We have an integrator who wants a tracked unmanned ground vehicle for one army depot and its training range. It hauls stores out to the posts, then patrols the fence under remote control. No arm, no weapon; they add their own load frames and software. Reckon on 24 a year. I'd like to sell at about €140,000, so it has to be built for €80,000, with at most €15,000 of special tooling. We're a sheet-metal and machining shop with two welders. Our big router takes aluminium and plastics only, so no large milled steel plates.

It carries 500 kg. Their frames are 500 mm wide and bolt down with M10 screws in two rows 440 mm apart, at 100 mm pitch over one metre. It travels on a trailer with 2,400 x 1,900 mm of floor and goes under a 1,500 mm shutter. The depot's hoist stops at 1,200 kg, empty vehicle. Tie points front and rear must each take 8 kN, pulled outward or down. Laden, I want 10 km/h on the flat, turns on the spot, a 30 m ramp at 20 degrees, and to stand on that ramp with the power off. It should straddle a 250 mm rock.

They want five hours out without coming home for energy, one of them quiet enough not to be heard at the fence. The depot charges at 96 V DC, and the drive is specified at 10 kW in all. Expect mud, rain, hosing down and 35 °C. Energy units must come out with the load still on. Anyone beside it, or the operator, must be able to stop it even if the software has hung. Daylight and night video, please, and something that sees obstacles.

# The design

**What the depot asks of the drive**

I budget 900 kg empty. My tally of the pieces runs nearer 1,015 kg, so I size the drive for about 1,500 kg laden, or 14.7 kN.

- Flat ground, assuming 8% rolling resistance: 1.18 kN. At a sprocket pitch radius of 229 mm that is 135 N·m a side.
- 20 degree ramp: 5.03 kN of slope plus 1.11 kN of rolling, 703 N·m a side.
- Turn on the spot, with friction of 0.6: 0.6 x 14.7 x 1,403 / (4 x 1,188) = 2.6 kN a track, about 730 N·m with rolling.
- Energy at 10 km/h: 3.3 kW at the tracks, about 4.6 kW with losses and electronics.

**Design decisions**

1. **Put the energy inside the tracks.** The alternative is a hull between them. Its floor must lie 309 mm up, for the rock and 59 mm of wheel travel. With a 304 mm high generator inside, its deck ends near 627 mm, no lower than my 613 mm, and its units are shut in by the tracks at the sides and the load on top. So each track runs round its own bay, with a hatch on the outer side. Battery, generator and tank stand on runners and slide out sideways. Two 80 x 80 x 4 steel beams join the modules.

2. **Battery and generator, not battery alone.** A 10 kWh pack takes most of a bay's length. Two packs would give 20 / 4.6 = 4.3 hours, short of five. One 96 V pack on the right gives about two quiet hours. On the left, a 5 kW petrol generator and a 13 litre tank add some 23 kWh, if a litre yields 1.8 kWh.

3. **Fill the trailer, but not past it.** Five wheel stations put 1,403 mm of track on the ground. A sixth at about 350 mm spacing would bring the length to some 2,470 mm. The bays are 350 mm wide inside; 100 mm more on each would take the width past 1,900 mm.

4. **Motor and reducer inside the sprocket.** A motor in the bay would need a chain through the front wall, in the mud. I use a frameless 5 kW motor, a bought 40:1 hub reducer and a 273 mm steel drum round both.

   | Sprocket, each side | Value |
   |---|---|
   | Needed | 730 N·m, short time |
   | Motor through reducer | 600 N·m rated, 1,200 peak |
   | Reducer rating | 1,500 N·m |
   | Brake, 32 N·m x 40 | 1,280 N·m, against 576 on the ramp |
   | Speed, 6,000 / 40 | 150 rpm, 13 km/h |

   The reducer's tapered rollers carry the drum, and a 6207 bearing on the outer plate steadies the outer end of the output shaft. The price of this layout is cooling: 96 slots in the drum and a 12 W fan must serve the finned housing.

5. **Aluminium sprocket rings.** Steel rings would be nearly three times as heavy, and our router can't cut them. Two 30 mm rings of 7075 with 24 teeth are routed and hard anodised. They will wear sooner than steel, so each is screwed on.

6. **An idler that stands still in work.** Peak pull is 1,200 / 0.229 = 5.2 kN. With the idler run out for work, the angles of the track's two runs turn this into a forward push of about 1.43 x 5.2 = 7.5 kN. Its spring is preloaded to 396 N/mm x 18.5 mm = 7.3 kN, so it stands still almost up to peak pull, and gives less than 1 mm there, if the front run goes slack. Should that run keep all 1.7 kN of the laden track's tension, it gives about 6 mm; the rest of its 15 mm is left for a stone. On its stop the spring gives 13.3 kN. With the track's downward pull that makes about 14.2 kN, or 7.1 kN on each 6207 bearing, against a static rating near 15 kN.

7. **Sprung wheels.** Each wheel pair hangs on a 180 mm welded arm with a coil-over damper, and moves 59 mm up and 30 mm down. The first and last springs are 123 N/mm, because the track pulls those arms up; the middle three are 39 N/mm. The first station has a second disc outside each lug row.

8. **Steel frame, aluminium skin.** Side plates and keels are 6 mm S355. The middle of the load's bolt rows lies nearer the rear beam, which takes 70% of the payload: 1.72 kN x 374 mm / 28,000 mm³ = 23 MPa at mid-span, which leaves room for shocks. Twist from turning and uneven ground is not in that sum; the welded beam ends must be calculated for it, with fatigue. Covers, fenders, deck and nose are aluminium, mostly 5052, which helps with the hoist's limit.

9. **Tie points on the longerons.** At 8 kN down, each longeron sees 4 kN x 464 mm / 7,360 mm³ = 252 MPa, against a yield of 355.

10. **Low nose, no mast.** The camera ball stands on the nose's roof at 1,345 mm. A 400 mm mast on that roof would pass 1,500 mm. The lidar sits on the right front corner. Speeding up the camera's 3.1 kg ball at 10 rad/s² takes about 0.1 N·m, before seal drag; its servos give 1.5 in pan and 0.8 in tilt.

11. **A stop without software.** Buttons on both flanks and the radio stop act on two force-guided relays in series. They drop the drive contactor, set both brakes and stop the engine.

**Bought parts and wiring**

Tracks, dampers, bearings, motors, reducers, brakes, inverters, energy units, sensors and enclosures are bought. The 96 V switchgear sits in a sealed box in the nose; a converter makes 24 V. Each module has four single-pole power couplings and one signal coupling on its inner plate. Heavy cores enter the box from below through glands. Inside the left bay a fuel hose passes the firewall above the fuel level.

**Making 24 a year**

- Frames, arms and deck frame: laser- or plasma-cut plate, sawn section and turned tube, welded. The arms' bush seats and the idler slides' bearing seats are bored afterwards.
- Covers, fenders, nose: laser-cut and folded; louvres punched. Large sheets have their edges brushed by hand before painting.
- Rounded end caps: pressed in short-run tools, since a brake can't form their corners. These and the tyre mould take the tooling money.
- Hubs, housings, wheels, shafts: turned.
- Sprocket rings, drive discs, polyethylene idler discs: routed.
- Lidar hood: printed in PA12, which needs no mould.

**Assembly and service**

1. Weld and paint the frames; fit deck, payload rails and lashing eyes to the deck frame.
2. Fit arms and dampers to the modules, then the bench-built drives, idlers and rollers.
3. Lay on the track with the idler drawn in, then fit the road wheels inside it.
4. Fit fenders and inner covers; bolt the modules to the beams.
5. Load the bays, tension the tracks, fit the outer covers.
6. Lower the nose, fit electronics and sensors, plug in, close the door.

With ten plugs drawn and six screws out, the nose lifts off and bares the inner front caps over the brakes.

**Check against the brief**

| Target | Verdict |
|---|---|
| 2,400 x 1,900 x 1,500 mm | Met: under 2,145 long, 1,704 over the stop buttons, 1,345 high |
| 1,200 kg empty | Met on paper: 900 budgeted, about 1,015 tallied; to be weighed |
| 500 kg, M10 rows | Met: 11 holes a row, rows 440 apart |
| 10 km/h, 10 kW | Met: 13 km/h, two 5 kW motors |
| Ramp, turn on the spot | Met in torque, above the continuous rating; heat to be tested |
| Standing on the ramp | Met: 1,280 N·m of brake a side against 576 |
| 250 mm rock | Met for a rock that passes between the inner side covers, 740 apart: 329 under the tailpipe at full wheel travel. The covers themselves hang lower, so a wider rock hits them |
| 8 kN tie points | Met; at the eye's 9.8 kN cross rating the longerons reach about 310 MPa |
| Five hours, one quiet | About seven and two by sum; consumption and noise to be tested |
| 96 V charging | Met in nominal voltage, by a 50 A socket; the depot must still name its plug, pilot and end voltage |
| Units out with load on | Met: sideways, once tailpipe and filler neck are unscrewed; the tallest, the battery with its lifting lugs, stands 318 mm on its runners, in a 322 mm hatch |
| Stop with software hung | Met by circuit; to be tested. From 13 km/h laden the two holding brakes take 9.7 kJ, to be checked against their rating |
| Night video, obstacles | Camera, light bar and lidar fitted; to be tested |
| Remote control | Data radio fitted; range to be tested at the fence, an operator's set with a stop button must still be chosen |
| Mud, hosing, 35 °C | To be tested |
| €80,000 build, €15,000 tooling | Not costed; served by cut-and-folded sheet, bought drives and few tools. Parts, welding hours, press tools and moulds must be totalled from quotes first |

The weak spots are motor cooling and the last arm: laden at rated pull I estimate it uses 18 of its 20 degrees, and on the 20 degree ramp, which asks for more pull, it will probably meet its stop. That station needs a stiffer spring, with stress and coil gap recalculated; the motor's heat on the ramp at 35 °C must be worked out too, and a stronger fan of the same size fitted if this one falls short.

design.py (build123d, millimetres) builds the pieces and their assembly, and ends with product, the parts list, where each made piece names the folder of its shop programs. Its other words: bodies: what moves as one, the first standing still; joins: how the copies of a body hold; joints: a tree, each at 0 in the pose drawn; stops: copies that meet at the end of a range; loops: pins that close a linkage; couples: gears, screws, belts and cables; rolls: how it runs on the floor; springs: their two ends; cables: drawn only; order: each copy with the way it comes from, and how far; show: about six seconds of the product at work; along: threaded on before the wire is fixed; carries: the load of its use; yearly: how many are made in a year; spec: the ratings, loads, sizes and flows of such a product; drives: what moves each axis; tools: tool points with their payload. Part 1 of 5:

FILE: design.py
"""Tracked unmanned ground vehicle: two self-contained track modules, a payload deck and a sensor nose.

+x is the vehicle's left and -y is forward. A pair of numbers on a module is (y, z); a single x is measured from the module's middle.
"""
import math

from build123d import *


MODULE_X = 594  # half the distance between the tracks
SIDES = (1, -1)  # left module, right module

# ---- Track
TRACK_W, CARCASS, PITCH, PITCHES = 336, 12, 60, 85  # the pitch holds on the steel cords, in the middle of the carcass
RIB_H, RIB_FOOT, RIB_TOP = 10, 17, 9
LUG_X, LUG_W, LUG_H, LUG_LEAD = 129, 22, 29, 4
LUG_FOOT, LUG_FLANK_R, LUG_FLANK_ANGLE, LUG_TIP_R = 46, 70, 20, 8  # arched flanks, which leave the carcass at this angle
WINDOW_X, WINDOW_W, WINDOW_L = 90, 20, 26  # mud is pressed out through the windows; the wheels run on the unbroken strip between windows and lugs
BELLY_R = 575  # the front run hangs in a bow while the tension screw is let off

# ---- Sprocket and drum
SPROCKET, TEETH = (-820, 635), 24
SPROCKET_R = TEETH * PITCH / (2 * math.pi) - CARCASS / 2
DISC_T, RING_T = 20, 30  # of idler discs and sprocket rings
GUIDE_WALL = 7  # closes a ring's pockets toward the middle, and guides the lugs sideways
# A lug has 1.9 of play each way. It rolls in and out clear of the teeth, and bears near its foot, once it is seated; the round root leaves 6 for mud.
POCKET_DEPTH, POCKET_R, POCKET_ANGLE, TOOTH_TIP_R = 35, 16, 22, 4
RING_HOLE_PCD, RING_HOLE_GROUPS, RING_HOLE_STEP, RING_HOLE_DS = 340, 4, 22.5, (40, 24, 24, 24)  # in each quarter a large hole under a tooth, and three small ones
DRUM_D, DRUM_WALL, DRUM_FLANGE_D, DRUM_FLANGE_T = 273, 4, 316, 8
DRUM_PCD, DRUM_SCREWS, RING_PLAY = 296, 8, 0.6
DRUM_SLOT, DRUM_SLOTS, DRUM_ROWS, DRUM_ROW_PITCH = (8, 38), 24, 4, 48  # for the motor's air; narrower than the gap round the motor, so what falls in can't jam
DRIVE_DISC_T, DRIVE_RIM_T, DRUM_PLAY = 25, 9, 0.5  # the thick hub disc pilots the drum, and carries it overhung
RING_OUT = LUG_X + LUG_W / 2 - 1
RING_IN = RING_OUT - RING_T
DISC_OUT = RING_OUT + DRIVE_RIM_T
DISC_IN = DISC_OUT - DRIVE_DISC_T

# ---- Drive, measured along its axis toward the module's outer side
HOUSING_D, DRIVE_PCD, DRIVE_BOLTS, DRIVE_PHASE = 245, 220, 8, 22.5
STATOR_D, STATOR_BORE, STATOR_AT, STACK, WINDING, AIR_GAP = 160, 100, -85, 60, 18, 0.6
# The stator is bonded in with heat-conducting epoxy, which is cured at 150 C, when the joint is widest: at 100 C the housing still grips it by 0.09, and cold by 0.24.
STATOR_PLAY, STATOR_PIN_AT, STATOR_PIN_D, STATOR_PIN_L = 0.05, -31, 8, 45  # a pin keys it as well
STACK_SHOULDER_D, STACK_FLOAT = 154, 0.2  # the stack lies between the housing's shoulder and a skirt of the motor flange
FIN_ROOT_D, FIN_GAP, FIN_GAPS_AT = 190, 6, range(-86, -45, 10)
ROTOR_BORE, RESOLVER_D, RESOLVER_BORE, RESOLVER_W = 60, 72, 36, 16
SHIELD_D, SHIELD_AT, SHIELD_T, SHIELD_PCD = 192, -143, 16, 177
CABLE_WAY_W, CABLE_WAY_R, CABLE_WAY_DEPTH = 32, 102, 85
BRAKE_D, BRAKE_L, BRAKE_PCD, BRAKE_BORE, BRAKE_HUB_L = 148, 54.9, 132, 25, 25
MOTOR_FLANGE_T, SPIGOT_D, SPIGOT_H = 22, 190, 5
REDUCER_FLANGE_T, RATIO, INPUT_D, INPUT_END = 16, 40, 24, 58
RELEASE_D, RELEASE_L = 10, 40  # for towing, a set screw under the outer front cap presses this pin of the reducer, which parts the sprocket from motor and brake
REDUCER_D, REDUCER_END, OUTPUT_AT, SUN_D = 196, 120, 96, 40
OUTPUT_D, OUTPUT_PCD, OUTPUT_SCREWS, PILOT_D, STUB_FLANGE_T = 134, 112, 8, 50, 6
STEADY_D, STEADY_FLANGE_D, STEADY_FLANGE_T, STEADY_PCD, STEADY_AT = 88, 126, 8, 108, 157
STEADY_SCREWS, STEADY_HOLE, STEADY_PLAY = 8, 7, 1.5  # the housing is set in line with the drive before it is screwed tight
KEY_W, KEY_H, KEY_DEPTH, KEY_L = 8, 7, 4, 20  # DIN 6885 A
KEYS = ((SHIELD_AT - BRAKE_HUB_L / 2 - 1, BRAKE_BORE), (INPUT_END - 17, INPUT_D))  # middle of each key, and its shaft
SHIELD_BEARING_AT, FLANGE_BEARING_AT = SHIELD_AT + 4, -4
WAVE_WASHER, WAVES, WAVE_FREE, WAVE_FITTED = (42, 51, 0.5), 4, 3.5, 2  # it preloads both of the rotor's bearings, and holds the rotor against the end shield
BEARINGS = {6202: (15, 35, 11), 6205: (25, 52, 15), 6206: (30, 62, 16), 6207: (35, 72, 17)}  # ISO 15: bore, outside, width

# ---- Road wheels and suspension
WHEEL_R, TYRE_T, TYRE_W, WHEEL_X = 102, 10, 24, 114  # WHEEL_X: the outer face
WHEEL_Z = RIB_H + CARCASS + WHEEL_R
WHEEL_Y = (-675, -288, 75, 353, 728)
RIM_D, RIM_BORE, SPOKES, SPOKE_W, SPOKE_ROOT_D, SPOKE_FILLET = 2 * (WHEEL_R - TYRE_T), 166, 5, 18, 66, 8
WHEEL_BOSS_D, WHEEL_DISH = 50, 3
LEAD_X, LEAD_D, LEAD_LIP, LEAD_PCD, LEAD_SCREWS, LEAD_HOLE_D, LEAD_HOLE_DEPTH = 172, 200, 4, 82, 6, 16, 13
CUP_D, CUP_BORE, CUP_FLOOR, CUP_END = 100, 64, 4, 152
CUP_HAUNCH = 10  # a cone leads the cup's wall into its floor, and leaves a flat for the washer and the socket
HUB_D, HUB_X, SEAT_X, SEAL_W, AXLE_X, NUT_THREAD = 62, 80, 70, 7, 147, 20
ARM_L, ARM_ANGLE, ARM_RANGE, ARM_EYE = 180, 30, (-12, 20), (110, 14)
CHEEK_T, CHEEK_X, CHEEK_RIM = 8, 12.7, 6
PIN_D, PIN_BORE, BOSS_D, BUSH_D, BUSH_L, BUSH_FLANGE_D, BUSH_WALL = 30, 16.5, 48, 34, 26, 42, 2
THRUST_WASHER, V_RING_H, V_RING_W, PIN_CHROME = (21, 60, 4), 5, 7, 0.02  # ISO 7093 M20, stainless: a bush's flange and the lip of a V-ring run on it
DAMPER_TOP = (170, 171)  # from the arm's pivot
SEAT_D, SEAT_T, COLLAR_T, PISTON_T, DAMPER_WALL = 82, 5, 10, 10, 4
DAMPER_D, DAMPER_ROD, EYE_D, EYE_BORE, EYE_W, SPACER_D = 40, 14, 28, 16, 25, 30
SPRING_BORE, SPRING_TOP, SPRING_FOOT, BUMPER_L = 57, 25, 46, 14
COIL_SPRING, CORNER_SPRING = (9, 6, 28), (12.5, 6, 24)  # wire, coils, preload: 39 N/mm, and 123 N/mm on the first and last wheels, which the track pulls up

# ---- Idler, tensioner and top rollers
IDLER, IDLER_R = (779, 510), 205
# The track comes taut 32 behind this place. For work the screw is run out 48, which keeps 3.4 kN in the track empty, and 1.7 kN with the full load.
IDLER_HOLES, IDLER_HOLE_D, GUIDE_R, IDLER_PCD, IDLER_SCREWS = 6, 80, 175, 100, 6
IDLER_HOLE_PCD = 290
SLEEVE_D = 12  # steel sleeves take the screws' pull past the polyethylene discs
IDLER_PILOT_D, IDLER_FLANGE_D, IDLER_TUBE_D, IDLER_COLLAR_D = 60, 124, 90, 100
WAIST_D, WAIST_X = 80, 43  # the idler's hub is waisted, and passes over the spring's seat when it is drawn in
TENSION_RANGE, TENSION_THREAD, TENSION_LEAD, TENSION_L, TENSION_DROP = (-50, 60), 20, 2.5, 440, 62  # the screw passes under the idler's hub
IDLER_SPRING, IDLER_SPRING_BORE, IDLER_SPRING_L, RECOIL = (17, 6, 18.5), 54, 165, 15  # wire, coils, preload: 396 N/mm, and 670 MPa on the stop
STEM_D, STEM_BORE, STEM_SHOULDER_D, STEM_FLANGE_T, TENSION_NOSE = 27, 21, 34, 8, 30  # the spring's guide, and the screw's end in the bay
BLOCK_T, BLOCK_H, BLOCK_BEHIND, SLIDER_CHEEK_X, SLIDER_CHEEK_T, GUIDE_D, GUIDE_BAR_D, SLIDER_PLAY = 30, 40, 45, 46, 6, 18, 26, 1
ABUTMENT_T, ABUTMENT_H = 12, 90
ROLLER_Y, ROLLER_R, ROLLER_X, BRACKET_X, BRACKET_T, BRACKET_W = (-310, 80, 470), 32, 50, 53, 4, 40
ROLLER_Z = SPROCKET[1] + SPROCKET_R - ROLLER_R
ROLLER_SPACER_D, ROLLER_SPACER_T = 21, 2.5  # a ring between each bearing's inner ring and the bracket takes the track's side push; the screws clamp only the pin

# ---- Module frame
PLATE_X, PLATE_T, PLATE_BOTTOM = 175, 6, 290  # PLATE_X: the inner face
PLATE_OUT = PLATE_X + PLATE_T
KEEL_X, KEEL_T, KEEL_BOTTOM, KEEL_LUG, KEEL_FRONT, KEEL_REAR, KEEL_RISE = 60, 6, 235, 32, -725, 875, 80
WEB_Y, WEB_H, WEB_HOLE_D, TAIL_WEB, TOP_WEB_Y = (-412, -126, 150, 485), 150, 70, (625, 400), 708  # webs that box the two keels against side loads
KEEL_HOLE_D, KEEL_HOLE_Z, RUNNING_PLAY = 110, 325, 0.2
LOW_HOLE_D, LOW_HOLE_Z, LOW_HOLES_Y, LOW_SLOT_Y, LOW_SLOT_L = 90, 305, (-345, 60), 382, 176  # the keel is lightened under the middle dampers' upper eyes too
BAY_FRONT, BAY_REAR, BAY_BOTTOM, BAY_TOP, TUB_T, ROOF_T = -545, 503, 412, 760, 4, 3  # the sprocket's teeth pass 52 from the front wall
ROOF_LIP = 35  # it reaches to 47 from the teeth, so a stone that passes it passes the wall too
BAY_FLOOR = BAY_BOTTOM + TUB_T
HATCH = (-530, BAY_FLOOR, 300, 738)  # opening of the bay in the outer plate
MUD_GAPS, MUD_GAP_H = ((-535, 130), (190, 470)), 88
TAIL_WINDOW_AT, TAIL_WINDOW, TAIL_HOLES = (608, 440), (165, 180), (((655, 600), 90), ((785, 512), 76))
EAR_AT, EAR_D, EAR_HOLE, EAR_FOOT = (440, 776), 36, 16, 90  # a sling's ear stands above the covers' rear corner
FRONT_WINDOW_AT, FRONT_WINDOW_D = (-655, 535), 185  # in the outer plate: mud is hosed out of the room behind the sprocket here
SPANNER_AT, SPANNER_WINDOW = (463, 505), (56, 160)  # for a spanner on the tension screw
ACCESS_D, GROMMET_AT, GROMMET_D = 36, (-513, 458), 40
DRAINS, DRAIN_D = [(x, y) for x in (-100, 100) for y in (-480, -100, 330)], 14
AIR_SLOTS_AT, AIR_SLOTS, AIR_SLOT, AIR_SLOT_PITCH = (-110, 585), 4, (70, 210), 90  # the bay's air leaves here

# ---- Units in the bays. Each is screwed to two runners on the bench, slid in, and fixed at the sill
RUNNER_W, RUNNER_T, TONGUE_W, LIP_SCREW_Z, UNIT_X, FOOT_X = 40, 6, 24, 394, -10, 110
BATTERY, GENERATOR, TANK = (-65, (280, 650, 292), 540), (-165, (270, 490, 304), 440), (205, (300, 170, 300), 110)  # middle, size, and spacing of the runners
UNIT_Z = BAY_FLOOR + RUNNER_T
MOUNT_D, MOUNT_H, MOUNT_STUD, DUCT, DUCT_WALL = 30, 30, 20, (380, 250), 15
FIREWALL_Y, FIREWALL_T, HOSE_AT, HOSE_D = 92, 2, (162, 705), 8  # the fuel hose passes above the fuel's level
FIREWALL_PLAY = 0.6  # of its tongue, above the hatch's sill and below its lintel
STUB_OUT, ELBOW_OUT = 16, 40  # of exhaust and filler, from the inner cover
TAILPIPE_AT, TAILPIPE_D, TAILPIPE_HOLE, TAILPIPE_DROP = (-325, 458), 28, 48, 70  # it blows down under the belly
FILLER_AT, FILLER_D, FILLER_HOLE, FILLER_RISE, FILLER_CAP_D, FILLER_CAP_H = (205, 695), 42, 50, 78, 56, 22  # filled from above, between load and fender
INVERTER_Z, INVERTER_SIZE, INVERTER_HOLES = 527, (150, 190, 70), (130, 170)
DRIVE_FAN_Z, FAN_SLOTS, FAN_SLOT_W, FAN_SLOT_PITCH = 690, 9, 8, 12  # it blows the bay's screened air through the front wall, at the motor in its slotted drum
FAN, FAN_T, ENGINE_FAN_T, FAN_PITCH, FAN_BORE, FAN_Z, FAN_GAP = 120, 25, 38, 105, 116, 576, 140
FAN_PLATE, FAN_PLATE_T, FAN_PLATE_SCREWS_Y, FAN_PLATE_ROWS, LOOM_AT = (854, 366), 3, (-500, -300, -100, 115, 300), 346, (-445, 710)  # it closes the whole hatch

# ---- Side covers
COVER_X, COVER_T, COVER_R, BEVEL = 224, 3, 6, 36
COVER = ((-845, 640, 100), (-652, 270, 30), (578, 270, 30), (715, 512, 100), (425, 720, 20))  # corners of the flat face: y, z, radius
COVER_TOP, COVER_BOTTOM = COVER[0][1] + COVER[0][2], COVER[1][1] - COVER[1][2]
SEAMS, SEAM_GAP = (-590, 535), 2
FRONT_SCREWS = ((-615, 710), (-730, 345), (-612, 335))
HUB_SCREW = (-807, 710)  # on the outer sides only: the brake lies behind it on the inner ones
MIDDLE_SCREWS = ((-562, 712), (-558, 335), (160, 325), (336, 706), (500, 322))
REAR_SCREWS = ((560, 322), (558, 668), (578, 562), (718, 527), (625, 312))
PANEL_AT, PANEL_SIZE, PANEL_T, PANEL_OPENING = (-180, 508), (446, 452), 2, (380, 390)
PANEL_SCREWS = (*((y, z) for y in (-207, 207) for z in (-211, 0, 211)), (116, 211))
SCREEN_T, SCREEN_PITCH = 0.5, 48  # woven wire under the louvres of the intakes
INTAKE_WALL, APRON, APRON_BOTTOM = 20, 430, 288  # a foam frame joins the louvres to the fan plate, which reaches down behind them
OUTLET_AT, OUTLET_SLOT, OUTLET_SLOTS, OUTLET_PITCH = (12, 444), (10, 94), 41, 14  # the engine's hot air leaves the left module's inner cover here, under the belly
OUTLET_ROOM = ((-282, 395), (304, 395), (304, 500), (70, 700), (-282, 700))  # inside the foam frame that leads it there from the inner plate's slots
LOUVRE_L, LOUVRE_W, LOUVRE_H, LOUVRE_PITCH, LOUVRE_X, PANEL_ROWS = 170, 20, 9, 34.5, 105, 11
COWL_AT, COWL_FACE, COWL_T, COWL_H, COWL_ANGLE = (-518, 425), (60, 48), 2, 32, 52
VENT_AT, VENT_D = (-508, 452), 40  # the left inverter's air leaves under the cowl
STOP_AT, RED_AT, METAL_AT, LAMPS_AT = (252, 650), ((205, 680), (205, 624)), ((108, 678), (156, 678)), ((108, 636), (156, 636))
BUTTON_D, BUTTON_DEPTH, STOP_HEAD_D, CHARGE_AT, CHARGE_D, CHARGE_THREAD = 22, 36, 32, (585, 398), 92, 60
CHARGE_PEG = 40  # below the middle of the charging socket
# Each module's couplings stand in a row on its inner plate: four single poles of 96 V, and the signals on top. The sockets end behind the inner cover, and long plugs reach them from inside the nose.
# With the plugs drawn and its six screws out, the nose lifts straight off, and lays the front caps, the brakes and the drives' screws open.
COUPLING_Y, COUPLING_Z, COUPLING_PITCH, SOCKET_L, SOCKET_BACK, PLUG_D, PLUG_L, PLUG_SEAL = -522, 554, 38, 27, 15, 26, 90, 6
*POLES_AT, SIGNAL_AT = ((COUPLING_Y, COUPLING_Z + k * COUPLING_PITCH) for k in range(5))
KEY_HOLE = 20  # in the nose's sides, for the upper screw of each inner front cap: the cap then slides off forward for a look at the brake

# ---- Fenders
FENDER_X, FENDER_T, FENDER_TOP, FENDER_KNEES = 187, 3, 980, (-972, 548)  # FENDER_X: inside of the skirts
NOSE_SLOPE, NOSE_L, TAIL_SLOPE, TAIL_L = 36, 107, 30, 428
SKIRT_EDGE = ((-1055, 877), (-984, 846), (-942, 861), (565, 861), (840, 728))
RAIL_W, RAIL_H, RAIL_WALL, RAIL_R = 80, 25, 2.5, 3
POST_Y, POST_W, POST_T, POST_SCREWS_Z, SKIRT_SCREW_Z = (-727, 335), 40, 6, (728, 752), 885

# ---- Deck
BEAM_Y, BEAM, BEAM_WALL, BEAM_Z = (-432, 400), 80, 4, 569
END_PLATE, END_PLATE_T, BEAM_BOLTS, DOWEL_Z, DOWEL_D = 140, 15, 104, 56, 12
BEAM_POST_T, BEAM_POST_END, BEAM_POST_HOLE = 12, 44, 80  # posts that lead the beams' moments into floor and roof of the bay
BEAM_END = MODULE_X - PLATE_OUT
LONGERON_X, LONGERON_W, LONGERON_H, LONGERON_WALL, LONGERON_R, LONGERON_Y = 300, 80, 30, 4, 6, (-900, 690)
TIE_W = 50  # the ties have the longerons' height and wall
DECK_Z, LONGERON_TOP = BEAM_Z + BEAM / 2, BEAM_Z - BEAM / 2
BELLY_Z = LONGERON_TOP - LONGERON_H
DECK_T, DECK_Y, EYE_NOTCH, BELLY_T, BELLY_SCREWS_Y = 4, (-492, 700), 80, 2, (-350, -20, 310, 640)
BEARER_W, BEARER_H = 16, 40  # flat bars under deck and payload rails
PAD, PAD_T, PAD_X = 50, 20, 325  # seats of the lifting eyes
PAYLOAD_X, PAYLOAD_W, PAYLOAD_H, PAYLOAD_Y, PAYLOAD_PITCH, PAYLOAD_SCREWS_Y = 220, 40, 30, (-485, 665), 100, (-300, 0, 300, 600)
PAYLOAD_HOLES_Y = range(-350, 651, PAYLOAD_PITCH)

# ---- Nose
NOSE_X, SKIN_T, CHIN_Y, CHIN_Z, CREASE_Z, LEAN, ROOF_Z, NOSE_REAR = 362, 3, -910, 498, 660, 18, 1128, -495
BROW_Y = CHIN_Y + (ROOF_Z - CREASE_Z) * math.tan(math.radians(LEAN))
NOSE_IN = NOSE_X - SKIN_T
FLOOR_T, TABS, TAB_W, TAB_PITCH, NOSE_BOLTS_Y = 5, 9, 38, 76, (-820, -675, -530)
FLOOR_Z = LONGERON_TOP + FLOOR_T
NOSE_DRAINS = [(x, y) for x in (-342, 342) for y in (-893, -512)]  # in the four corners of the floor
GRILLE_AT, GRILLE_SIZE, GRILLE_ROWS, GRILLE_DROP, GRILLE_OPENING = 185, (434, 280), 7, 8, (176, 236)  # measured up the sloping face
GRILLE_SCREWS = (*((x, s) for x in (-206, 206) for s in (-78, 127)), (0, -3))
SLOT_AT, SLOT_SIZE, TRAY_T, TRAY_DEPTH, LIGHT_SIZE, LIGHT_SCREWS = 364, (336, 60), 2, 46, (250, 32, 36), 200
LIGHT_DIP, LIGHT_CABLE_X = 3, 148  # the beam points this far below the level, and the tray drains forward
LIDAR_AT, LIDAR_D, LIDAR_H, LIDAR_WINDOW = (-252, -878, 1022), 105, 84, (14, 56)
HOOD_R, HOOD_TOP, HOOD_FLOOR, HOOD_MOUTH, HOOD_CHEEK, HOOD_EDGE_R = 63, 104, 35, 87, 28, 5  # from the middle of the lidar's base
# The hood's sections, from below: height, middle and radius of the round front, and the angle at which the cheeks spread behind it. They flare down and back to the light's slot.
HOOD_ROWS = ((-HOOD_FLOOR, 55, 42, 30), (-22, 0, HOOD_R, 12), (13, 0, HOOD_R, 12), (HOOD_TOP, 0, HOOD_R, -18))
HOOD_WALL, HOOD_SEAT, HOOD_RIB = 3.5, 12, (15, 18)  # the seat of the lidar's screw lies so far below its base; ribs take the inserts
LIDAR_OUTLET_D, LIDAR_OUTLET_L, LIDAR_OUTLET_Z = 11, 8, 7  # its cable leaves the back of the base
HOOD_WINDOW, HOOD_CABLE, HOOD_CABLE_D, HOOD_DRAIN_D = (24, 18), 383, 20, 5  # the way of that cable and its plug, through the hood and the face of the nose
HOOD_SCREWS = tuple((LIDAR_AT[0] + way * x, s) for x, s in ((42, 385), (26, 455)) for way in (-1, 1))
CAMERA_Y, CAMERA_D, TILT_Z, SKIRT_Z, NECK_D, CAMERA_FOOT_D, CAMERA_PCD = -620, 168, 1261, 1171, 138, 150, 100
HEAD_W, FACE_AT, LENSES = 88, 58, ((0, -28, 54), (-17, 28, 22), (17, 28, 22), (0, 47, 13))  # lenses: across, up, diameter
TILT_RANGE = (-30, 90)
LASHING_Y, LASHING_Z, LUG_SIZE, LUG_T = -905, 480, (60, 74), 20
DOOR_Z, DOOR_SIZE, DOOR_OPENING, DOOR_ROWS, DOOR_FAN_Z = 888, (590, 470), (536, 414), 5, 130  # it clears the lifting eyes and the payload rails
DOOR_SCREWS = (*((x, z) for x in (-282, 282) for z in (-220, 220)), (-282, 0), (282, 20))  # the odd one keeps the louvres opening downward
ANTENNA_AT, ANTENNA_D = (-230, -570), 80

# ---- Electronics in the nose: middle (x, y), and the spacing of the screws
SHELF_Y, SHELF_L, SHELF_X, SHELF_Z, SHELF_T, SHELF_FOOT = -722, 264, 230, 690, 4, 34
SHELF_SCREWS = (2 * SHELF_X + 36, 180)
POWER_BOX_AT, POWER_BOX_SIZE, POWER_BOX_SCREWS = (-130, -690), (260, 280, 106), (124, 268)  # the sealed box of the 96 V switchgear stands on the shelf
FUSES_AT = {"Main fuse": (-30, -4), "Generator fuse": (-30, -52), "Charge fuse": (-30, -100)}  # from the middle of that box
TAP_FUSES_AT, TAP_FUSE_SIZE, TAP_FUSE_HOLES = ((86, -41), (86, -63)), (40, 18, 30), 56  # for the converter's feeds from battery and charger, each beside its stud
CONTACTORS_AT, BUS_AT = {"Contactor": (81, -4), "Charge contactor": (81, -100)}, ((-10, 66), (-10, 37))  # plus and minus
ENTRY_Y, ENTRY_PITCH = 116, 32  # the eight heavy cores come up through its floor, behind the shelf
SIDE_ENTRIES = {"charger tap": (-63, 76), "battery tap": (-41, 76), "coils": (8, 90), "minus": (37, 76)}  # along its left wall, and how high
FUSE_HOLES, CONTACTOR_HOLES, BUS_HOLES, CONVERTER_HOLES = 110, 68, 130, (230, 70)
CONVERTER_AT, COMPUTER_AT, RADIO_AT, BOARD_AT = (0, -800), (-110, -665), (120, -808), (115, -660)
COMPUTER_HOLES, RADIO_HOLES = (190, 130), (150, 50)
FUSE_SIZE, CONTACTOR_SIZE, BUS_SIZE, CONVERTER_SIZE = (90, 40, 40), (52, 52, 66), (110, 28, 48), (210, 100, 60)
COMPUTER_SIZE, RADIO_SIZE, FLANGE_T = (170, 160, 62), (130, 80, 36), 5
BOARD_SIZE, BOARD_T, BOARD_LIFT, BOARD_CORNER, BOARD_HOLE = (160, 100), 1.6, 10, 3, 3.2
BOX_SIZE, BOX_WALL, BOX_LID, BOX_SCREWS, ENTRY_D = (222, 146, 51), 2.5, 4, (105, 134), 14  # the board's sealed box
GASKET_T, BOARD_GASKET, POWER_GASKET, POWER_GASKET_AT = 1.5, (210, 140), (216, 232), (18, -19)  # between each box and the shelf, round all the screws' holes
GLANDS = {12: (14, 19, 6, 3, 6.5), 16: (18, 21, 6, 5, 9), 20: (24, 24, 7, 7, 13)}  # EN 62444: across flats, height, thread's length, thinnest and thickest cable
BOARD_GLANDS = {"supply": (-67, 16), "contactors": (-45, 12), "right module": (-21, 20), "left module": (21, 20), "door fan": (45, 12), "computer": (66, 12)}  # along the box's rear wall, and their threads
BOX_Z = SHELF_Z + GASKET_T
BOARD_Z = BOX_Z + BOX_WALL + BOARD_LIFT
LEAD_Z = BOARD_Z + BOARD_T + 6
BOARD_HOLES = [(x, y) for x in (-75, 0, 75) for y in (-45, 45)]
BOARD_SCREWS_AT = [(BOARD_AT[0] + x, BOARD_AT[1] + y) for x, y in BOARD_HOLES]
SOCKETS = {"supply": -63, "contactors": -46, "right module": -22, "left module": 23, "door fan": 46, "computer": 63, "radio": 20, "light": (55, -30)}  # along the board's edges
PEG_D, PEG_IN, PEGS = 3, 4.6, {"contactors": 0, "right module": 10.7, "left module": 22.7, "door fan": 0, "computer": 0}  # Molex Micro-Fit 3.0 sockets: their pegs, and how far apart

# ---- Standard fasteners. Every screw that has no locknut is set with medium thread lock. The M16 bolts of the suspension are tightened to 170 N m, which gives 65 kN.
K5, N7, SPIGOT_PLAY = 0.01, 0.02, 0.12  # interference of a bearing's turning ring, on its shaft or in its bore; play of the motor's large spigots
SLIP = 0.02  # play of the ring that stands still, so that it floats and no pressing force goes through the balls
END_FLOAT = 0.1  # of an outer ring, so that a pair of bearings is never jammed between its shoulders
GROMMET_GRIP = 1.2  # a sealing grommet's bore is so much smaller than what it grips
JIG_PLAY = 0.3  # of a pin in two plates that are welded on singly
CLEAR = {3: 3.4, 4: 4.5, 5: 5.5, 6: 6.6, 8: 9, 10: 11, 12: 13.5, 16: 17.5, 20: 22}  # ISO 273
CAP_HEAD = {3: (5.5, 2.5), 4: (7, 3), 5: (8.5, 4), 6: (10, 5), 8: (13, 6), 10: (16, 8), 12: (18, 10), 16: (24, 14)}  # ISO 4762: diameter, key
BUTTON_HEAD = {5: (9.5, 2.75, 3), 6: (10.5, 3.3, 4)}  # ISO 7380: diameter, height, key
HEXAGON = {4: (7, 3.2), 20: (30, 18)}  # ISO 4032: across flats, height
WASHER, THIN_NUT_H = (21, 37, 3), 10  # ISO 7089 and ISO 4035, M20
COARSE = {3: 0.5, 4: 0.7, 5: 0.8, 6: 1, 8: 1.25, 10: 1.5, 12: 1.75, 16: 2, 20: 2.5}  # ISO 261
EYE_BOLT = (35, 12, 63, 35, 62, 27)  # M16, to the sizes of DIN 580: collar, its height, ring, its bore, height, thread
PANEL_NUTS = {12: (15, 2.8), 16: (19, 2.8), 20: (24, 3), BUTTON_D: (27, 4), CHARGE_THREAD: (66, 6)}  # across flats, height
CLINCH_HOLE, INSERT_D, PILLAR_L = 8.7, 7, COVER_X - COVER_T - PLATE_OUT

UP, DOWN = (Align.CENTER, Align.CENTER, Align.MIN), (Align.CENTER, Align.CENTER, Align.MAX)
CUT = Mode.SUBTRACT


# ======== Geometry that several pieces share

def polar(radius, angle, centre=(0, 0)):
    return centre[0] + radius * math.cos(math.radians(angle)), centre[1] + radius * math.sin(math.radians(angle))


def circle_of(pcd, count, phase=0, centre=(0, 0)):
    return [polar(pcd / 2, phase + k * 360 / count, centre) for k in range(count)]


def corners(spacing, centre=(0, 0)):
    return [(centre[0] + i * spacing[0] / 2, centre[1] + j * spacing[1] / 2) for i in (-1, 1) for j in (-1, 1)]


def pair(centre, spacing):
    return [(centre[0] + x, centre[1]) for x in (-spacing / 2, spacing / 2)]


def runners_of(*units):
    return [middle + way * spacing / 2 for middle, _, spacing in units for way in (-1, 1)]


def shifted(points, by):
    return [(p[0] + by[0], p[1] + by[1]) for p in points]


def half_section(*profile):
    """Half the section of a turned piece, from corners (diameter, z) or (diameter, z, chamfer)."""
    points, outline = [Vector(c[0] / 2, c[1]) for c in profile], []
    for k, (corner, p) in enumerate(zip(profile, points)):
        beside = points[k - 1], points[(k + 1) % len(points)]
        outline += [p + (q - p).normalized() * corner[2] for q in beside] if len(corner) > 2 else [p]
    with BuildSketch(Plane.XZ) as section:
        Polygon(*outline, align=None)
    return section.sketch


def both_ends(*profile):
    """The half section of a piece whose two ends are alike, from the corners of one end."""
    return half_section(*profile, *((c[0], -c[1], *c[2:]) for c in reversed(profile)))


def wraps(circles):
    """The angles between which a taut band lies on each of the circles (y, z, radius), listed anticlockwise."""
    leaves = []
    for a, b in zip(circles, (*circles[1:], circles[0])):
        lean = max(-1, min(1, (a[2] - b[2]) / math.dist(a[:2], b[:2])))
        leaves.append(math.degrees(math.atan2(b[1] - a[1], b[0] - a[0]) - math.acos(lean)))
    return [(leaves[k - 1], leaves[k - 1] + (leaves[k] - leaves[k - 1]) % 360) for k in range(len(circles))]


def wrapped(circles, grow=0):
    """The face inside a band that runs round the circles, grown all round."""
    arcs = [[polar(c[2] + grow, angle, c) for angle in (start, (start + end) / 2, end)] for c, (start, end) in zip(circles, wraps(circles))]
    with BuildSketch() as face:
        with BuildLine():
            for arc, following in zip(arcs, (*arcs[1:], arcs[0])):
                ThreePointArc(*arc)
                if math.dist(arc[2], following[0]) > 0.01:
                    Line(arc[2], following[0])
        make_face()
    return face.sketch


def bent_section(points, thickness, radius, plane):
    """The section of a bent sheet whose middle runs through the points; radius is the inner one."""
    with BuildSketch(plane) as section:
        with BuildLine():
            FilletPolyline(*points, radius=radius + thickness / 2)
        trace(line_width=thickness)
    return section.sketch


def flange(start, end, thickness, radius, angle, leg, flare=(0, 0)):
    """A flange bent up from the edge start-end of a sheet on z = 0 that lies to the left of it; flare widens the leg's tip at each end."""
    along = (Vector(end) - Vector(start)).normalized()
    out, length = along.cross(Vector(0, 0, 1)), math.dist(start, end)
    hinge = Axis(Vector(start) + (0, 0, thickness + radius), -along)
    inward = Vector(0, 0, math.cos(math.radians(angle))) - out * math.sin(math.radians(angle))
    with BuildPart() as bent:
        with BuildSketch(Plane(Vector(start), along, out)):
            Rectangle(length, thickness, align=Align.MIN)
        revolve(axis=hinge, revolution_arc=angle)
        with BuildSketch(Plane(hinge.position - inward * (thickness + radius), along, inward)):
            Polygon((0, 0), (-flare[0], -leg), (length + flare[1], -leg), (length, 0), align=None)
        extrude(amount=thickness)
    return bent.part


def leg_to(height, thickness, radius, angle):
    """The straight length of a flange whose tip stands so high."""
    a = math.radians(angle)
    return (height - thickness - radius * (1 - math.cos(a))) / math.sin(a)


def louvre_places(rows, centre=(0, 0)):
    return [(centre[0] + x, centre[1] + (k - (rows - 1) / 2) * LOUVRE_PITCH) for x in (-LOUVRE_X, LOUVRE_X) for k in range(rows)]


def louvre_form():
    """The hood of a louvre, standing on z = 0 and open toward -y."""
    x, y = LOUVRE_L / 2, LOUVRE_W / 2
    with BuildPart() as form:
        with BuildSketch(Plane.YZ):
            Polygon((-y, 0), (y, 0), (-y, LOUVRE_H), align=None)
        extrude(amount=x, both=True)
        with BuildSketch(Plane.XZ):
            Polygon((-x, 0), (x, 0), (x - LOUVRE_H, LOUVRE_H), (LOUVRE_H - x, LOUVRE_H), align=None)
        extrude(amount=LOUVRE_W, both=True, mode=Mode.INTERSECT)
    return form.part


def belly_circle():
    """The arc on which the track's front run bows, tangent to the sprocket and the first wheel."""
    wheel = Vector(WHEEL_Y[0], WHEEL_Z) - Vector(SPROCKET)
    a, b, c = BELLY_R - SPROCKET_R, BELLY_R - WHEEL_R, wheel.length
    angle = math.atan2(wheel.Y, wheel.X) + math.acos((a * a + c * c - b * b) / (2 * a * c))
    return *polar(a, math.degrees(angle), SPROCKET), BELLY_R


TRACK = ((*SPROCKET, SPROCKET_R), belly_circle(), (WHEEL_Y[0], WHEEL_Z, WHEEL_R), (WHEEL_Y[-1], WHEEL_Z, WHEEL_R), (*IDLER, IDLER_R), (ROLLER_Y[-1], ROLLER_Z, ROLLER_R))


def track_stations(per_pitch):
    """Places on the track's running face, a part of the pitch apart and counted both ways from the sprocket's front; the y axis of each points outward."""
    runs, spans = [], wraps(TRACK)
    for k, (circle, (start, end)) in enumerate(zip(TRACK, spans)):
        following = TRACK[(k + 1) % len(TRACK)]
        leave, meet = polar(circle[2], end, circle), polar(following[2], end, following)
        runs += [(math.radians(end - start) * (circle[2] + CARCASS / 2), circle, start, end), (math.dist(leave, meet), (*leave, 0), end, end)]
    length, front = sum(run[0] for run in runs), math.radians((180 - spans[0][0]) % 360) * (SPROCKET_R + CARCASS / 2)
    places = []
    for k in range(per_pitch * PITCHES):
        s = (front + (k / per_pitch - PITCHES // 2) * PITCH) % length
        for run, centre, start, end in runs:
            if s < run:
                angle = start + (end - start) * s / run
                places.append(Location(polar(centre[2], angle, centre) if centre[2] else polar(s, angle + 90, centre), angle - 90))
                break
            s -= run
    return places


def arm_way(station):
    """1 for a trailing arm, -1 for the leading arm of the first wheel."""
    return -1 if station == 0 else 1


def pivot(station):
    back, up = polar(ARM_L, ARM_ANGLE)
    return WHEEL_Y[station] - arm_way(station) * back, WHEEL_Z + up


def from_pivot(station, point):
    return pivot(station)[0] + arm_way(station) * point[0], pivot(station)[1] + point[1]


def arm_eye(swing=0):
    """Where the damper's lower eye lies from the pivot, with the arm swung up."""
    return polar(math.hypot(*ARM_EYE), math.degrees(math.atan2(ARM_EYE[1], ARM_EYE[0])) - ARM_ANGLE + swing)


def damper_length(swing=0):
    return math.dist(arm_eye(swing), DAMPER_TOP)


STATIONS = range(len(WHEEL_Y))
DAMPER_L = damper_length()
BUMP, DROOP = DAMPER_L - damper_length(ARM_RANGE[1]), damper_length(ARM_RANGE[0]) - DAMPER_L
SPRING_L = DAMPER_L - SPRING_TOP - SPRING_FOOT
GUIDE_AT = (IDLER[0] - GUIDE_R, IDLER[1])  # the guide screws are reached through a hole of each idler disc
THRUST_X, SLIDER_X = KEEL_X - THRUST_WASHER[2], KEEL_X - SLIDER_PLAY
BOSS_END, PIN_JOURNAL = THRUST_X - RUNNING_PLAY - BUSH_WALL, PIN_D - 0.04 - 2 * PIN_CHROME
TENSION_Z, STEM_AT = IDLER[1] - TENSION_DROP, BAY_REAR - TUB_T
STEM_SEAT = TUB_T + ABUTMENT_T + IDLER_SPRING_L
FACE = Plane((0, CHIN_Y, CREASE_Z), (1, 0, 0), (0, *polar(1, 180 - LEAN)))  # the nose's sloping face
TRAY = Location(FACE) * Pos(0, SLOT_AT, -SKIN_T) * Rot(LEAN + LIGHT_DIP, 0, 0) * Pos(0, 0, -TRAY_DEPTH)  # the back of the light's tray


# ======== Side covers. Each lies with its face on z = 0; a right-hand one opens toward +z, a left-hand one is its mirror.

def cover_tray(inset=0, depth=BEVEL):
    """The solid that a whole cover encloses, less a wall."""
    with BuildPart() as tray:
        with BuildSketch(Plane.XY.offset(depth)):
            add(wrapped(COVER, depth - inset * math.sqrt(2)))
        extrude(amount=inset - depth, taper=45)
        fillet(tray.faces().sort_by(Axis.Z)[0].edges(), COVER_R + COVER_T - inset)
    return tray.part


def end_cap(front, left, holes):
    seam = SEAMS[0] - SEAM_GAP / 2 if front else SEAMS[1] + SEAM_GAP / 2
    with BuildPart() as cap:
        add(cover_tray())
        add(cover_tray(COVER_T, BEVEL + 1), mode=CUT)
        extrude(wrapped(COVER, BEVEL - 0.4), 2 * BEVEL, both=True, mode=Mode.INTERSECT)  # the trimmed rim is blunted
        split(bisect_by=Plane.YZ.offset(seam), keep=Keep.BOTTOM if front else Keep.TOP)
        for at, d in holes:
            with Locations(at):
                Hole(d / 2)
        if left:
            mirror(about=Plane.XY, mode=Mode.REPLACE)
    return cap.part


FRONT_CAP_HOLES = [(at, CLEAR[6]) for at in (*FRONT_SCREWS, HUB_SCREW)]
REAR_CAP_HOLES = [(at, CLEAR[6]) for at in REAR_SCREWS]
CHARGE_HOLE, PEG_HOLE = (CHARGE_AT, CHARGE_THREAD + 0.5), ((CHARGE_AT[0], CHARGE_AT[1] - CHARGE_PEG), CLEAR[6])


def make_front_cap_left():
    return end_cap(True, True, FRONT_CAP_HOLES)


def make_front_cap_right():
    return end_cap(True, False, FRONT_CAP_HOLES)


def make_rear_cap_left():
    return end_cap(False, True, [*REAR_CAP_HOLES, CHARGE_HOLE, PEG_HOLE])


def make_rear_cap_right():
    return end_cap(False, False, REAR_CAP_HOLES)


def middle_cover(left, outer):
    setback, leg = (COVER_R + COVER_T) * math.tan(math.radians(22.5)), leg_to(BEVEL, COVER_T, COVER_R, 45)
    front, rear = SEAMS[0] + SEAM_GAP / 2, SEAMS[1] - SEAM_GAP / 2
    top, bottom = COVER_TOP - setback, COVER_BOTTOM + setback
    fall = math.radians(90 - wraps(COVER)[-1][0] % 360)  # of the top edge, behind its knee
    knee = (COVER[-1][0] + (COVER[-1][2] - setback) * math.tan(fall / 2), top)
    slope_at = lambda y: (y, top - (y - knee[0]) * math.tan(fall))
    mitre = leg * math.sqrt(0.5) * math.tan(fall / 2)
    with BuildPart() as cover:
        with BuildSketch():
            Polygon((front, bottom), (rear, bottom), slope_at(rear), knee, (front, top), align=None)
            with Locations(*MIDDLE_SCREWS):
                Circle(CLEAR[6] / 2, mode=CUT)
            if outer:
                with Locations(PANEL_AT):
                    RectangleRounded(*PANEL_OPENING, 10, mode=CUT)
                with Locations(*shifted(PANEL_SCREWS, PANEL_AT)):
                    Circle(CLINCH_HOLE / 2, mode=CUT)
                with Locations(STOP_AT, *((*RED_AT, *METAL_AT, *LAMPS_AT) if left else ())):
                    Circle(BUTTON_D / 2 + 0.15, mode=CUT)  # IEC 60947-5-1 panel hole
                if left:
                    with Locations(VENT_AT):
                        Circle(VENT_D / 2, mode=CUT)
            else:
                with Locations(*((y, BEAM_Z) for y in BEAM_Y)):
                    RectangleRounded(END_PLATE + 10, END_PLATE + 10, 10, mode=CUT)
                with Locations(POLES_AT[2]):
                    SlotCenterToCenter(SIGNAL_AT[1] - POLES_AT[0][1], PLUG_D + 12, rotation=90, mode=CUT)  # the plugs pass here
                if not left:
                    for at, d in ((FILLER_AT, FILLER_HOLE), (TAILPIPE_AT, TAILPIPE_HOLE)):
                        with Locations(at):
                            Circle(d / 2, mode=CUT)
                    with Locations(OUTLET_AT), GridLocations(OUTLET_PITCH, 0, OUTLET_SLOTS, 1):
                        Rectangle(*OUTLET_SLOT, mode=CUT)
        extrude(amount=COVER_T)
        add(flange((front, bottom), (rear, bottom), COVER_T, COVER_R, 45, leg))
        add(flange((knee[0] - 0.5, top), (front, top), COVER_T, COVER_R, 45, leg, (mitre, 0)))
        add(flange(slope_at(rear - 3), slope_at(knee[0] + 0.5), COVER_T, COVER_R, 45, leg, (-2 * mitre, mitre)))
        if left:
            mirror(about=Plane.XY, mode=Mode.REPLACE)
    return cover.part


def make_outer_cover_left():
    return middle_cover(True, True)


def make_outer_cover_right():
    return middle_cover(False, True)


def make_inner_cover_left():
    return middle_cover(True, False)


def make_inner_cover_right():
    return middle_cover(False, False)


def louvred_panel(size, louvres, holes):
    with BuildPart() as panel:
        with BuildSketch():
            Rectangle(*size)
            for at, d in holes:
                with Locations(at):
                    Circle(d / 2, mode=CUT)
        extrude(amount=PANEL_T)
        with Locations(*((*at, PANEL_T) for at in louvres)):
            add(louvre_form())
        with Locations(*louvres):
            add(louvre_form(), mode=CUT)
    return panel.part


LEFT_PANEL = PANEL_SIZE, louvre_places(PANEL_ROWS), [(at, CLEAR[6]) for at in PANEL_SCREWS]
RIGHT_PANEL = PANEL_SIZE, louvre_places(PANEL_ROWS), [((-y, z), CLEAR[6]) for y, z in PANEL_SCREWS]
GRILLE = GRILLE_SIZE, louvre_places(GRILLE_ROWS, (0, -GRILLE_DROP)), [(at, CLEAR[6]) for at in GRILLE_SCREWS]
DOOR_FAN = (LOUVRE_X, DOOR_FAN_Z)
DOOR = DOOR_SIZE, [at for at in louvre_places(DOOR_ROWS, (0, DOOR_FAN_Z)) if at[0] < 0 or abs(at[1] - DOOR_FAN_Z) < FAN_PITCH / 2], [
    *((at, CLEAR[6]) for at in DOOR_SCREWS), *((at, CLEAR[4]) for at in corners((FAN_PITCH, FAN_PITCH), DOOR_FAN))]


def make_louvre_panel_left():
    return louvred_panel(*LEFT_PANEL)


def make_louvre_panel_right():
    return louvred_panel(*RIGHT_PANEL)


def make_screen(size, opening, holes):
    counts = [round(span / SCREEN_PITCH) for span in opening]
    mesh = [span / count for span, count in zip(opening, counts)]
    with BuildPart() as screen:
        with BuildSketch():
            Rectangle(*size)
            with GridLocations(*mesh, *counts):
                Rectangle(mesh[0] - 1, mesh[1] - 1, mode=CUT)
            with Locations(*holes):
                Circle(CLEAR[6] / 2, mode=CUT)
        extrude(amount=SCREEN_T)
    return screen.part


def make_exhaust_cowl():
    x, y = COWL_FACE[0] / 2, COWL_FACE[1] / 2
    leg = leg_to(COWL_H, COWL_T, COWL_T, COWL_ANGLE)
    mitre = leg * math.cos(math.radians(COWL_ANGLE)) + 1
    with BuildPart() as cowl:  # open below
        Box(*COWL_FACE, COWL_T, align=UP)
        add(flange((x, -y), (x, y - 1), COWL_T, COWL_T, COWL_ANGLE, leg, (14, mitre)))
        add(flange((x - 1, y), (1 - x, y), COWL_T, COWL_T, COWL_ANGLE, leg, (mitre, mitre)))
        add(flange((-x, y - 1), (-x, -y), COWL_T, COWL_T, COWL_ANGLE, leg, (mitre, 14)))
    return cowl.part


# ======== Fenders

def fender_line(inset=0):
    """Nose tip, both knees and tail tip of the fender's top, moved inward."""
    points = []
    for knee, slope, length, way in ((FENDER_KNEES[0], NOSE_SLOPE, NOSE_L, -1), (FENDER_KNEES[1], TAIL_SLOPE, TAIL_L, 1)):
        run, drop = polar(length, slope)
        down, inward = polar(inset, slope)
        points += [(knee + way * (run - inward), FENDER_TOP - drop - down), (knee - way * inset * math.tan(math.radians(slope / 2)), FENDER_TOP - inset)][::-way]
    return points


def on_slope(tip, knee, z):
    return tip[0] + (knee[0] - tip[0]) * (z - tip[1]) / (knee[1] - tip[1]), z


def make_fender_skirt():
    with BuildPart() as skirt:
        with BuildSketch() as outline:
            Polygon(*SKIRT_EDGE, *reversed(fender_line()), align=None)
            fillet(outline.vertices().filter_by(lambda v: v.Y < FENDER_TOP - 1), 8)
            with Locations(*((y, SKIRT_SCREW_Z) for y in POST_Y)):
                Circle(CLEAR[6] / 2, mode=CUT)
        extrude(amount=FENDER_T)
    return skirt.part


def make_fender_deck():
    nose, front, rear, tail = fender_line(FENDER_T / 2)
    floor, channel = FENDER_TOP - RAIL_H + FENDER_T / 2, FENDER_X - RAIL_W
    with BuildPart() as deck:
        extrude(bent_section((nose, on_slope(nose, front, floor), on_slope(tail, rear, floor), tail), FENDER_T, FENDER_T, Plane.YZ), amount=channel, both=True)
        for tip, knee in ((nose, front), (tail, rear)):  # wings that close the ends of the rails
            rise = Vector(0, *knee) - Vector(0, *tip)
            joined = math.dist(tip, on_slope(tip, knee, floor)) - 3 * FENDER_T
            with BuildSketch(Plane((0, *tip), (1, 0, 0), Vector(1, 0, 0).cross(rise))):
                Rectangle(2 * FENDER_X, rise.length - 1, align=(Align.CENTER, Align.MIN))
                with Locations((0, joined)):
                    Rectangle(2 * (channel + FENDER_T), rise.length, align=(Align.CENTER, Align.MIN), mode=CUT)
            extrude(amount=FENDER_T / 2, both=True)
    return deck.part


def rail_ends():
    """Where the middle line of a fender rail meets the undersides of nose and tail."""
    nose, front, rear, tail = fender_line(FENDER_T)
    return [on_slope(*end, FENDER_TOP - RAIL_H / 2)[0] for end in ((nose, front), (tail, rear))]

def box_section(width, height, wall, radius, plane):
    with BuildSketch(plane) as section:
        RectangleRounded(width, height, radius)
        RectangleRounded(width - 2 * wall, height - 2 * wall, max(radius - wall, 0.5), mode=CUT)
    return section.sketch


def make_fender_rail():
    with BuildPart() as rail:
        extrude(box_section(RAIL_W, RAIL_H, RAIL_WALL, RAIL_R, Plane.XZ), amount=TAIL_L - FENDER_KNEES[0], both=True)
        for y, angle in zip(rail_ends(), (90 + NOSE_SLOPE, 90 - TAIL_SLOPE)):
            split(bisect_by=Plane((0, y, 0), z_dir=(0, *polar(1, angle))), keep=Keep.BOTTOM)
    return rail.part


def make_fender_post():
    bottom, top = POST_SCREWS_Z[0] - 12, SKIRT_SCREW_Z + 16
    with BuildPart() as post:
        with BuildSketch():
            with Locations((0, (bottom + top) / 2)):
                RectangleRounded(POST_W, top - bottom, 4)
            with Locations(*((0, z) for z in POST_SCREWS_Z)):
                Circle(CLEAR[6] / 2, mode=CUT)
            with Locations((0, SKIRT_SCREW_Z)):
                Circle(6 / 2, mode=CUT)  # M6
        extrude(amount=POST_T)
    return post.part


# ======== Module frame, a steel weldment

def side_plate_outline():
    with BuildSketch() as outline:
        add(wrapped(COVER, BEVEL - 3))
        split(bisect_by=Plane.XZ.offset(-PLATE_BOTTOM), keep=Keep.BOTTOM)
        add(wrapped(((*EAR_AT, EAR_D / 2), (EAR_AT[0] - 10, COVER_TOP - 20, EAR_FOOT / 2))))
        with Locations(EAR_AT):
            Circle(EAR_HOLE / 2, mode=CUT)
        with Locations(*(from_pivot(k, DAMPER_TOP) for k in STATIONS)):
            Circle(ACCESS_D / 2, mode=CUT)  # for the driver
        for front, rear in MUD_GAPS:
            with Locations(((front + rear) / 2, PLATE_BOTTOM)):
                RectangleRounded(rear - front, 2 * MUD_GAP_H, 20, mode=CUT)
        with Locations(TAIL_WINDOW_AT):
            RectangleRounded(*TAIL_WINDOW, 30, mode=CUT)  # the idler's guide screws are reached here
        for at, d in TAIL_HOLES:
            with Locations(at):
                Circle(d / 2, mode=CUT)
        with Locations(*FRONT_SCREWS, *MIDDLE_SCREWS, *REAR_SCREWS, *((y, z) for y in POST_Y for z in POST_SCREWS_Z)):
            Circle(6 / 2, mode=CUT)  # M6
    return outline.sketch


BEAM_BOLTS_AT = [at for y in BEAM_Y for at in corners((BEAM_BOLTS, BEAM_BOLTS), (y, BEAM_Z))]
DOWELS_AT = [(y, BEAM_Z + DOWEL_Z) for y in BEAM_Y]
STEADY_SCREWS_AT = circle_of(STEADY_PCD, STEADY_SCREWS, 180 / STEADY_SCREWS)
DRIVE_BOLTS_AT = circle_of(DRIVE_PCD, DRIVE_BOLTS, DRIVE_PHASE)
RUNNERS_Y = runners_of(BATTERY, GENERATOR, TANK)
FAN_PLATE_SCREWS = [(y, FAN_Z + way * FAN_PLATE_ROWS / 2) for y in FAN_PLATE_SCREWS_Y for way in (-1, 1)]
BATTERY_FANS, ENGINE_FANS = pair((PANEL_AT[0], FAN_Z), FAN_GAP), corners((FAN_GAP, FAN_GAP), (PANEL_AT[0], FAN_Z))


def make_inner_plate():
    with BuildPart() as plate:
        with BuildSketch():
            add(side_plate_outline())
            with Locations(SPROCKET):
                Circle(SHIELD_D / 2 + 2, mode=CUT)
                SlotCenterPoint((CABLE_WAY_R - 10, 0), (CABLE_WAY_R, 0), CABLE_WAY_W, mode=CUT)
            for places, d in ((shifted(DRIVE_BOLTS_AT, SPROCKET), CLEAR[12]), (BEAM_BOLTS_AT, CLEAR[12]), (DOWELS_AT[:1], DOWEL_D + 0.03),
                              ([GROMMET_AT], GROMMET_D), ([*POLES_AT, SIGNAL_AT], BUTTON_D + 0.3), ([TAILPIPE_AT], TAILPIPE_HOLE), ([FILLER_AT], FILLER_D + 2)):
                with Locations(*places):
                    Circle(d / 2, mode=CUT)
            with Locations(DOWELS_AT[1]):
                SlotCenterToCenter(3, DOWEL_D + JIG_PLAY, mode=CUT)  # takes up the error of the welded deck frame
            with Locations(AIR_SLOTS_AT), GridLocations(AIR_SLOT_PITCH, 0, AIR_SLOTS, 1):
                SlotOverall(AIR_SLOT[1], AIR_SLOT[0], rotation=90, mode=CUT)
            with Locations(*((y, BAY_FLOOR + RUNNER_T / 2) for y in RUNNERS_Y)):
                Rectangle(TONGUE_W + 1, RUNNER_T + 1, mode=CUT)  # for the runners' tongues
        extrude(amount=PLATE_T)
    return plate.part


def make_outer_plate():
    front, sill, rear, lintel = HATCH
    with BuildPart() as plate:
        with BuildSketch():
            add(side_plate_outline())
            with Locations(((front + rear) / 2, (sill + lintel) / 2)):
                RectangleRounded(rear - front, lintel - sill, 10, mode=CUT)
            with Locations(SPANNER_AT):
                RectangleRounded(*SPANNER_WINDOW, 10, mode=CUT)
            with Locations(*((y, sill) for y in RUNNERS_Y)):
                Rectangle(RUNNER_W + 2, 2 * RUNNER_T, mode=CUT)  # room for the runners' bends
            hidden_bolts = [at for at in BEAM_BOLTS_AT if at[0] > rear and math.dist(at, SPANNER_AT) > ACCESS_D]
            for places, d in (([SPROCKET], STEADY_D + STEADY_PLAY), ([FRONT_WINDOW_AT], FRONT_WINDOW_D), (hidden_bolts, ACCESS_D), ([(y, LIP_SCREW_Z) for y in RUNNERS_Y], 8),
                              ([HUB_SCREW, *shifted(STEADY_SCREWS_AT, SPROCKET), *FAN_PLATE_SCREWS], 6)):
                with Locations(*places):
                    Circle(d / 2, mode=CUT)
        extrude(amount=PLATE_T)
    return plate.part


def make_keel():
    y, z = [pivot(k)[0] for k in STATIONS], pivot(0)[1] - KEEL_LUG
    lugs = [(y[0], y[1]), *((at, at) for at in y[2:])]
    underside = [p for a, b in lugs for p in ((a - 65, KEEL_BOTTOM), (a - 28, z), (b + 28, z), (b + 65, KEEL_BOTTOM))]
    rise, travel = IDLER[1] + KEEL_RISE, TENSION_RANGE[1] - TENSION_RANGE[0]
    with BuildPart() as keel:
        with BuildSketch() as outline:
            Polygon((KEEL_FRONT, BAY_BOTTOM), (KEEL_FRONT, BAY_BOTTOM - 55), *underside, (KEEL_REAR, IDLER[1] - KEEL_RISE - 20),
                    (KEEL_REAR, rise), (BAY_REAR, rise), (BAY_REAR, BAY_BOTTOM), align=None)
            fillet(outline.vertices().filter_by(lambda v: abs(v.X - BAY_REAR) > 1), 15)
            with Locations((IDLER[0] + TENSION_RANGE[0] + KEEL_REAR - IDLER[0], IDLER[1])):
                SlotCenterToCenter(2 * (KEEL_REAR - IDLER[0]), IDLER_TUBE_D + 2 * RUNNING_PLAY, mode=CUT)  # the idler's hub slides here
            with Locations((GUIDE_AT[0] + sum(TENSION_RANGE) / 2, GUIDE_AT[1])):
                SlotCenterToCenter(travel, GUIDE_D + 2 * RUNNING_PLAY, mode=CUT)
            with Locations((LOW_SLOT_Y, LOW_HOLE_Z)):
                SlotOverall(LOW_SLOT_L, LOW_HOLE_D, mode=CUT)
            for places, d in (([at for k in STATIONS for at in (pivot(k), from_pivot(k, DAMPER_TOP))], EYE_BORE + JIG_PLAY), ([(at, LOW_HOLE_Z) for at in LOW_HOLES_Y], LOW_HOLE_D),
                              ([(at, KEEL_HOLE_Z) for at in ((y[0] + y[1]) / 2, y[2] - 110, y[2] + 20, y[3] + 20)], KEEL_HOLE_D)):
                with Locations(*places):
                    Circle(d / 2, mode=CUT)
        extrude(amount=KEEL_T)
    return keel.part


def make_keel_web():
    with BuildPart() as web:
        with BuildSketch():
            Polygon((-KEEL_X, 0), (-KEEL_X, -WEB_H), (KEEL_X, -WEB_H), (KEEL_X, 0), align=None)
            with Locations((0, -WEB_H / 2)):
                Circle(WEB_HOLE_D / 2, mode=CUT)
        extrude(amount=KEEL_T)
    return web.part


def make_beam_post():
    x, end, top, foot = END_PLATE / 2, BEAM_POST_END / 2, BAY_TOP - BEAM_Z, BAY_FLOOR - BEAM_Z
    with BuildPart() as post:
        with BuildSketch():
            Polygon((end, foot), (x, -x), (x, x), (end, top), (-end, top), (-x, x), (-x, -x), (-end, foot), align=None)
            Circle(BEAM_POST_HOLE / 2, mode=CUT)
            with GridLocations(BEAM_BOLTS, BEAM_BOLTS, 2, 2):
                Circle(CLEAR[12] / 2, mode=CUT)
        extrude(amount=BEAM_POST_T)
    return post.part


def make_bay_tub():
    front, rear, floor = BAY_FRONT + TUB_T / 2, BAY_REAR - TUB_T / 2, BAY_BOTTOM + TUB_T / 2
    with BuildPart() as tub:
        extrude(bent_section(((front, BAY_TOP), (front, floor), (rear, floor), (rear, BAY_TOP)), TUB_T, TUB_T + 1, Plane.YZ), amount=PLATE_X, both=True)
        with Locations(*((*at, BAY_FLOOR) for at in DRAINS)):
            Hole(DRAIN_D / 2, TUB_T)
        with Locations(Plane.XZ.offset(-BAY_FRONT)), Locations(*corners(INVERTER_HOLES, (0, INVERTER_Z))):
            Hole(CLINCH_HOLE / 2, TUB_T)
        with BuildSketch(Plane.XZ.offset(-BAY_FRONT)), Locations((0, DRIVE_FAN_Z)):
            for x in ((k - (FAN_SLOTS - 1) / 2) * FAN_SLOT_PITCH for k in range(FAN_SLOTS)):
                with Locations((x, 0)):
                    SlotOverall(round(math.sqrt(FAN_BORE ** 2 - 4 * x ** 2)), FAN_SLOT_W, rotation=90)
            with GridLocations(FAN_PITCH, FAN_PITCH, 2, 2):
                Circle(4 / 2)  # M4
        extrude(amount=-TUB_T, mode=CUT)
        with Locations(Plane.XZ.offset(-BAY_REAR)), Locations((0, TENSION_Z)):
            Hole(STEM_D / 2 + 1, TUB_T)
    return tub.part


def make_bay_roof():
    with BuildPart() as roof:
        Box(2 * PLATE_X, BAY_REAR - BAY_FRONT + ROOF_LIP, ROOF_T, align=(Align.CENTER, Align.MIN, Align.MIN))
    return roof.part


def make_firewall():
    sill, lintel = HATCH[1] + FIREWALL_PLAY, HATCH[3] - FIREWALL_PLAY
    with BuildPart() as wall:  # it reaches through the hatch to the fan plate, and shuts the tank off from the engine
        with BuildSketch():
            Polygon((-PLATE_X, BAY_FLOOR), (PLATE_X, BAY_FLOOR), (PLATE_X, sill), (PLATE_OUT, sill), (PLATE_OUT, lintel), (PLATE_X, lintel), (PLATE_X, BAY_TOP), (-PLATE_X, BAY_TOP), align=None)
            with Locations(HOSE_AT):
                Circle(ENTRY_D / 2, mode=CUT)
        extrude(amount=FIREWALL_T)
    return wall.part


def make_abutment():
    with BuildPart() as abutment:
        with BuildSketch():
            Rectangle(2 * KEEL_X, ABUTMENT_H)
            Circle(STEM_D / 2 + RUNNING_PLAY, mode=CUT)
        extrude(amount=ABUTMENT_T)
    return abutment.part


def make_roller_bracket():
    x, axle = BRACKET_X + BRACKET_T / 2, ROLLER_Z - BAY_TOP - ROOF_T
    with BuildPart() as bracket:
        extrude(bent_section(((-x, axle + 14), (-x, BRACKET_T / 2), (x, BRACKET_T / 2), (x, axle + 14)), BRACKET_T, BRACKET_T + 1, Plane.XZ), amount=BRACKET_W / 2, both=True)
        with Locations(Plane.YZ), Locations((0, axle)):
            Hole(CLEAR[8] / 2)
    return bracket.part


def fan_plate(fans, units, *holes):
    with BuildPart() as plate:
        with BuildSketch():
            with Locations(((HATCH[0] + HATCH[2]) / 2, FAN_Z)):
                RectangleRounded(*FAN_PLATE, 8)
            with Locations((PANEL_AT[0], APRON_BOTTOM)):
                RectangleRounded(APRON, FAN_Z - APRON_BOTTOM, 8, align=(Align.CENTER, Align.MIN))
            with Locations(*((y, UNIT_Z + 1) for y in runners_of(*units))):
                Rectangle(RUNNER_W + 2, RUNNER_W + 2, align=(Align.CENTER, Align.MAX), mode=CUT)
            for places, d in ((FAN_PLATE_SCREWS, CLEAR[6]), (fans, FAN_BORE), (fan_screws(fans), CLEAR[4]), ([LOOM_AT], GROMMET_D), *holes):
                with Locations(*places):
                    Circle(d / 2, mode=CUT)
        extrude(amount=FAN_PLATE_T)
    return plate.part


def fan_screws(fans):
    return [at for fan in fans for at in corners((FAN_PITCH, FAN_PITCH), fan)]
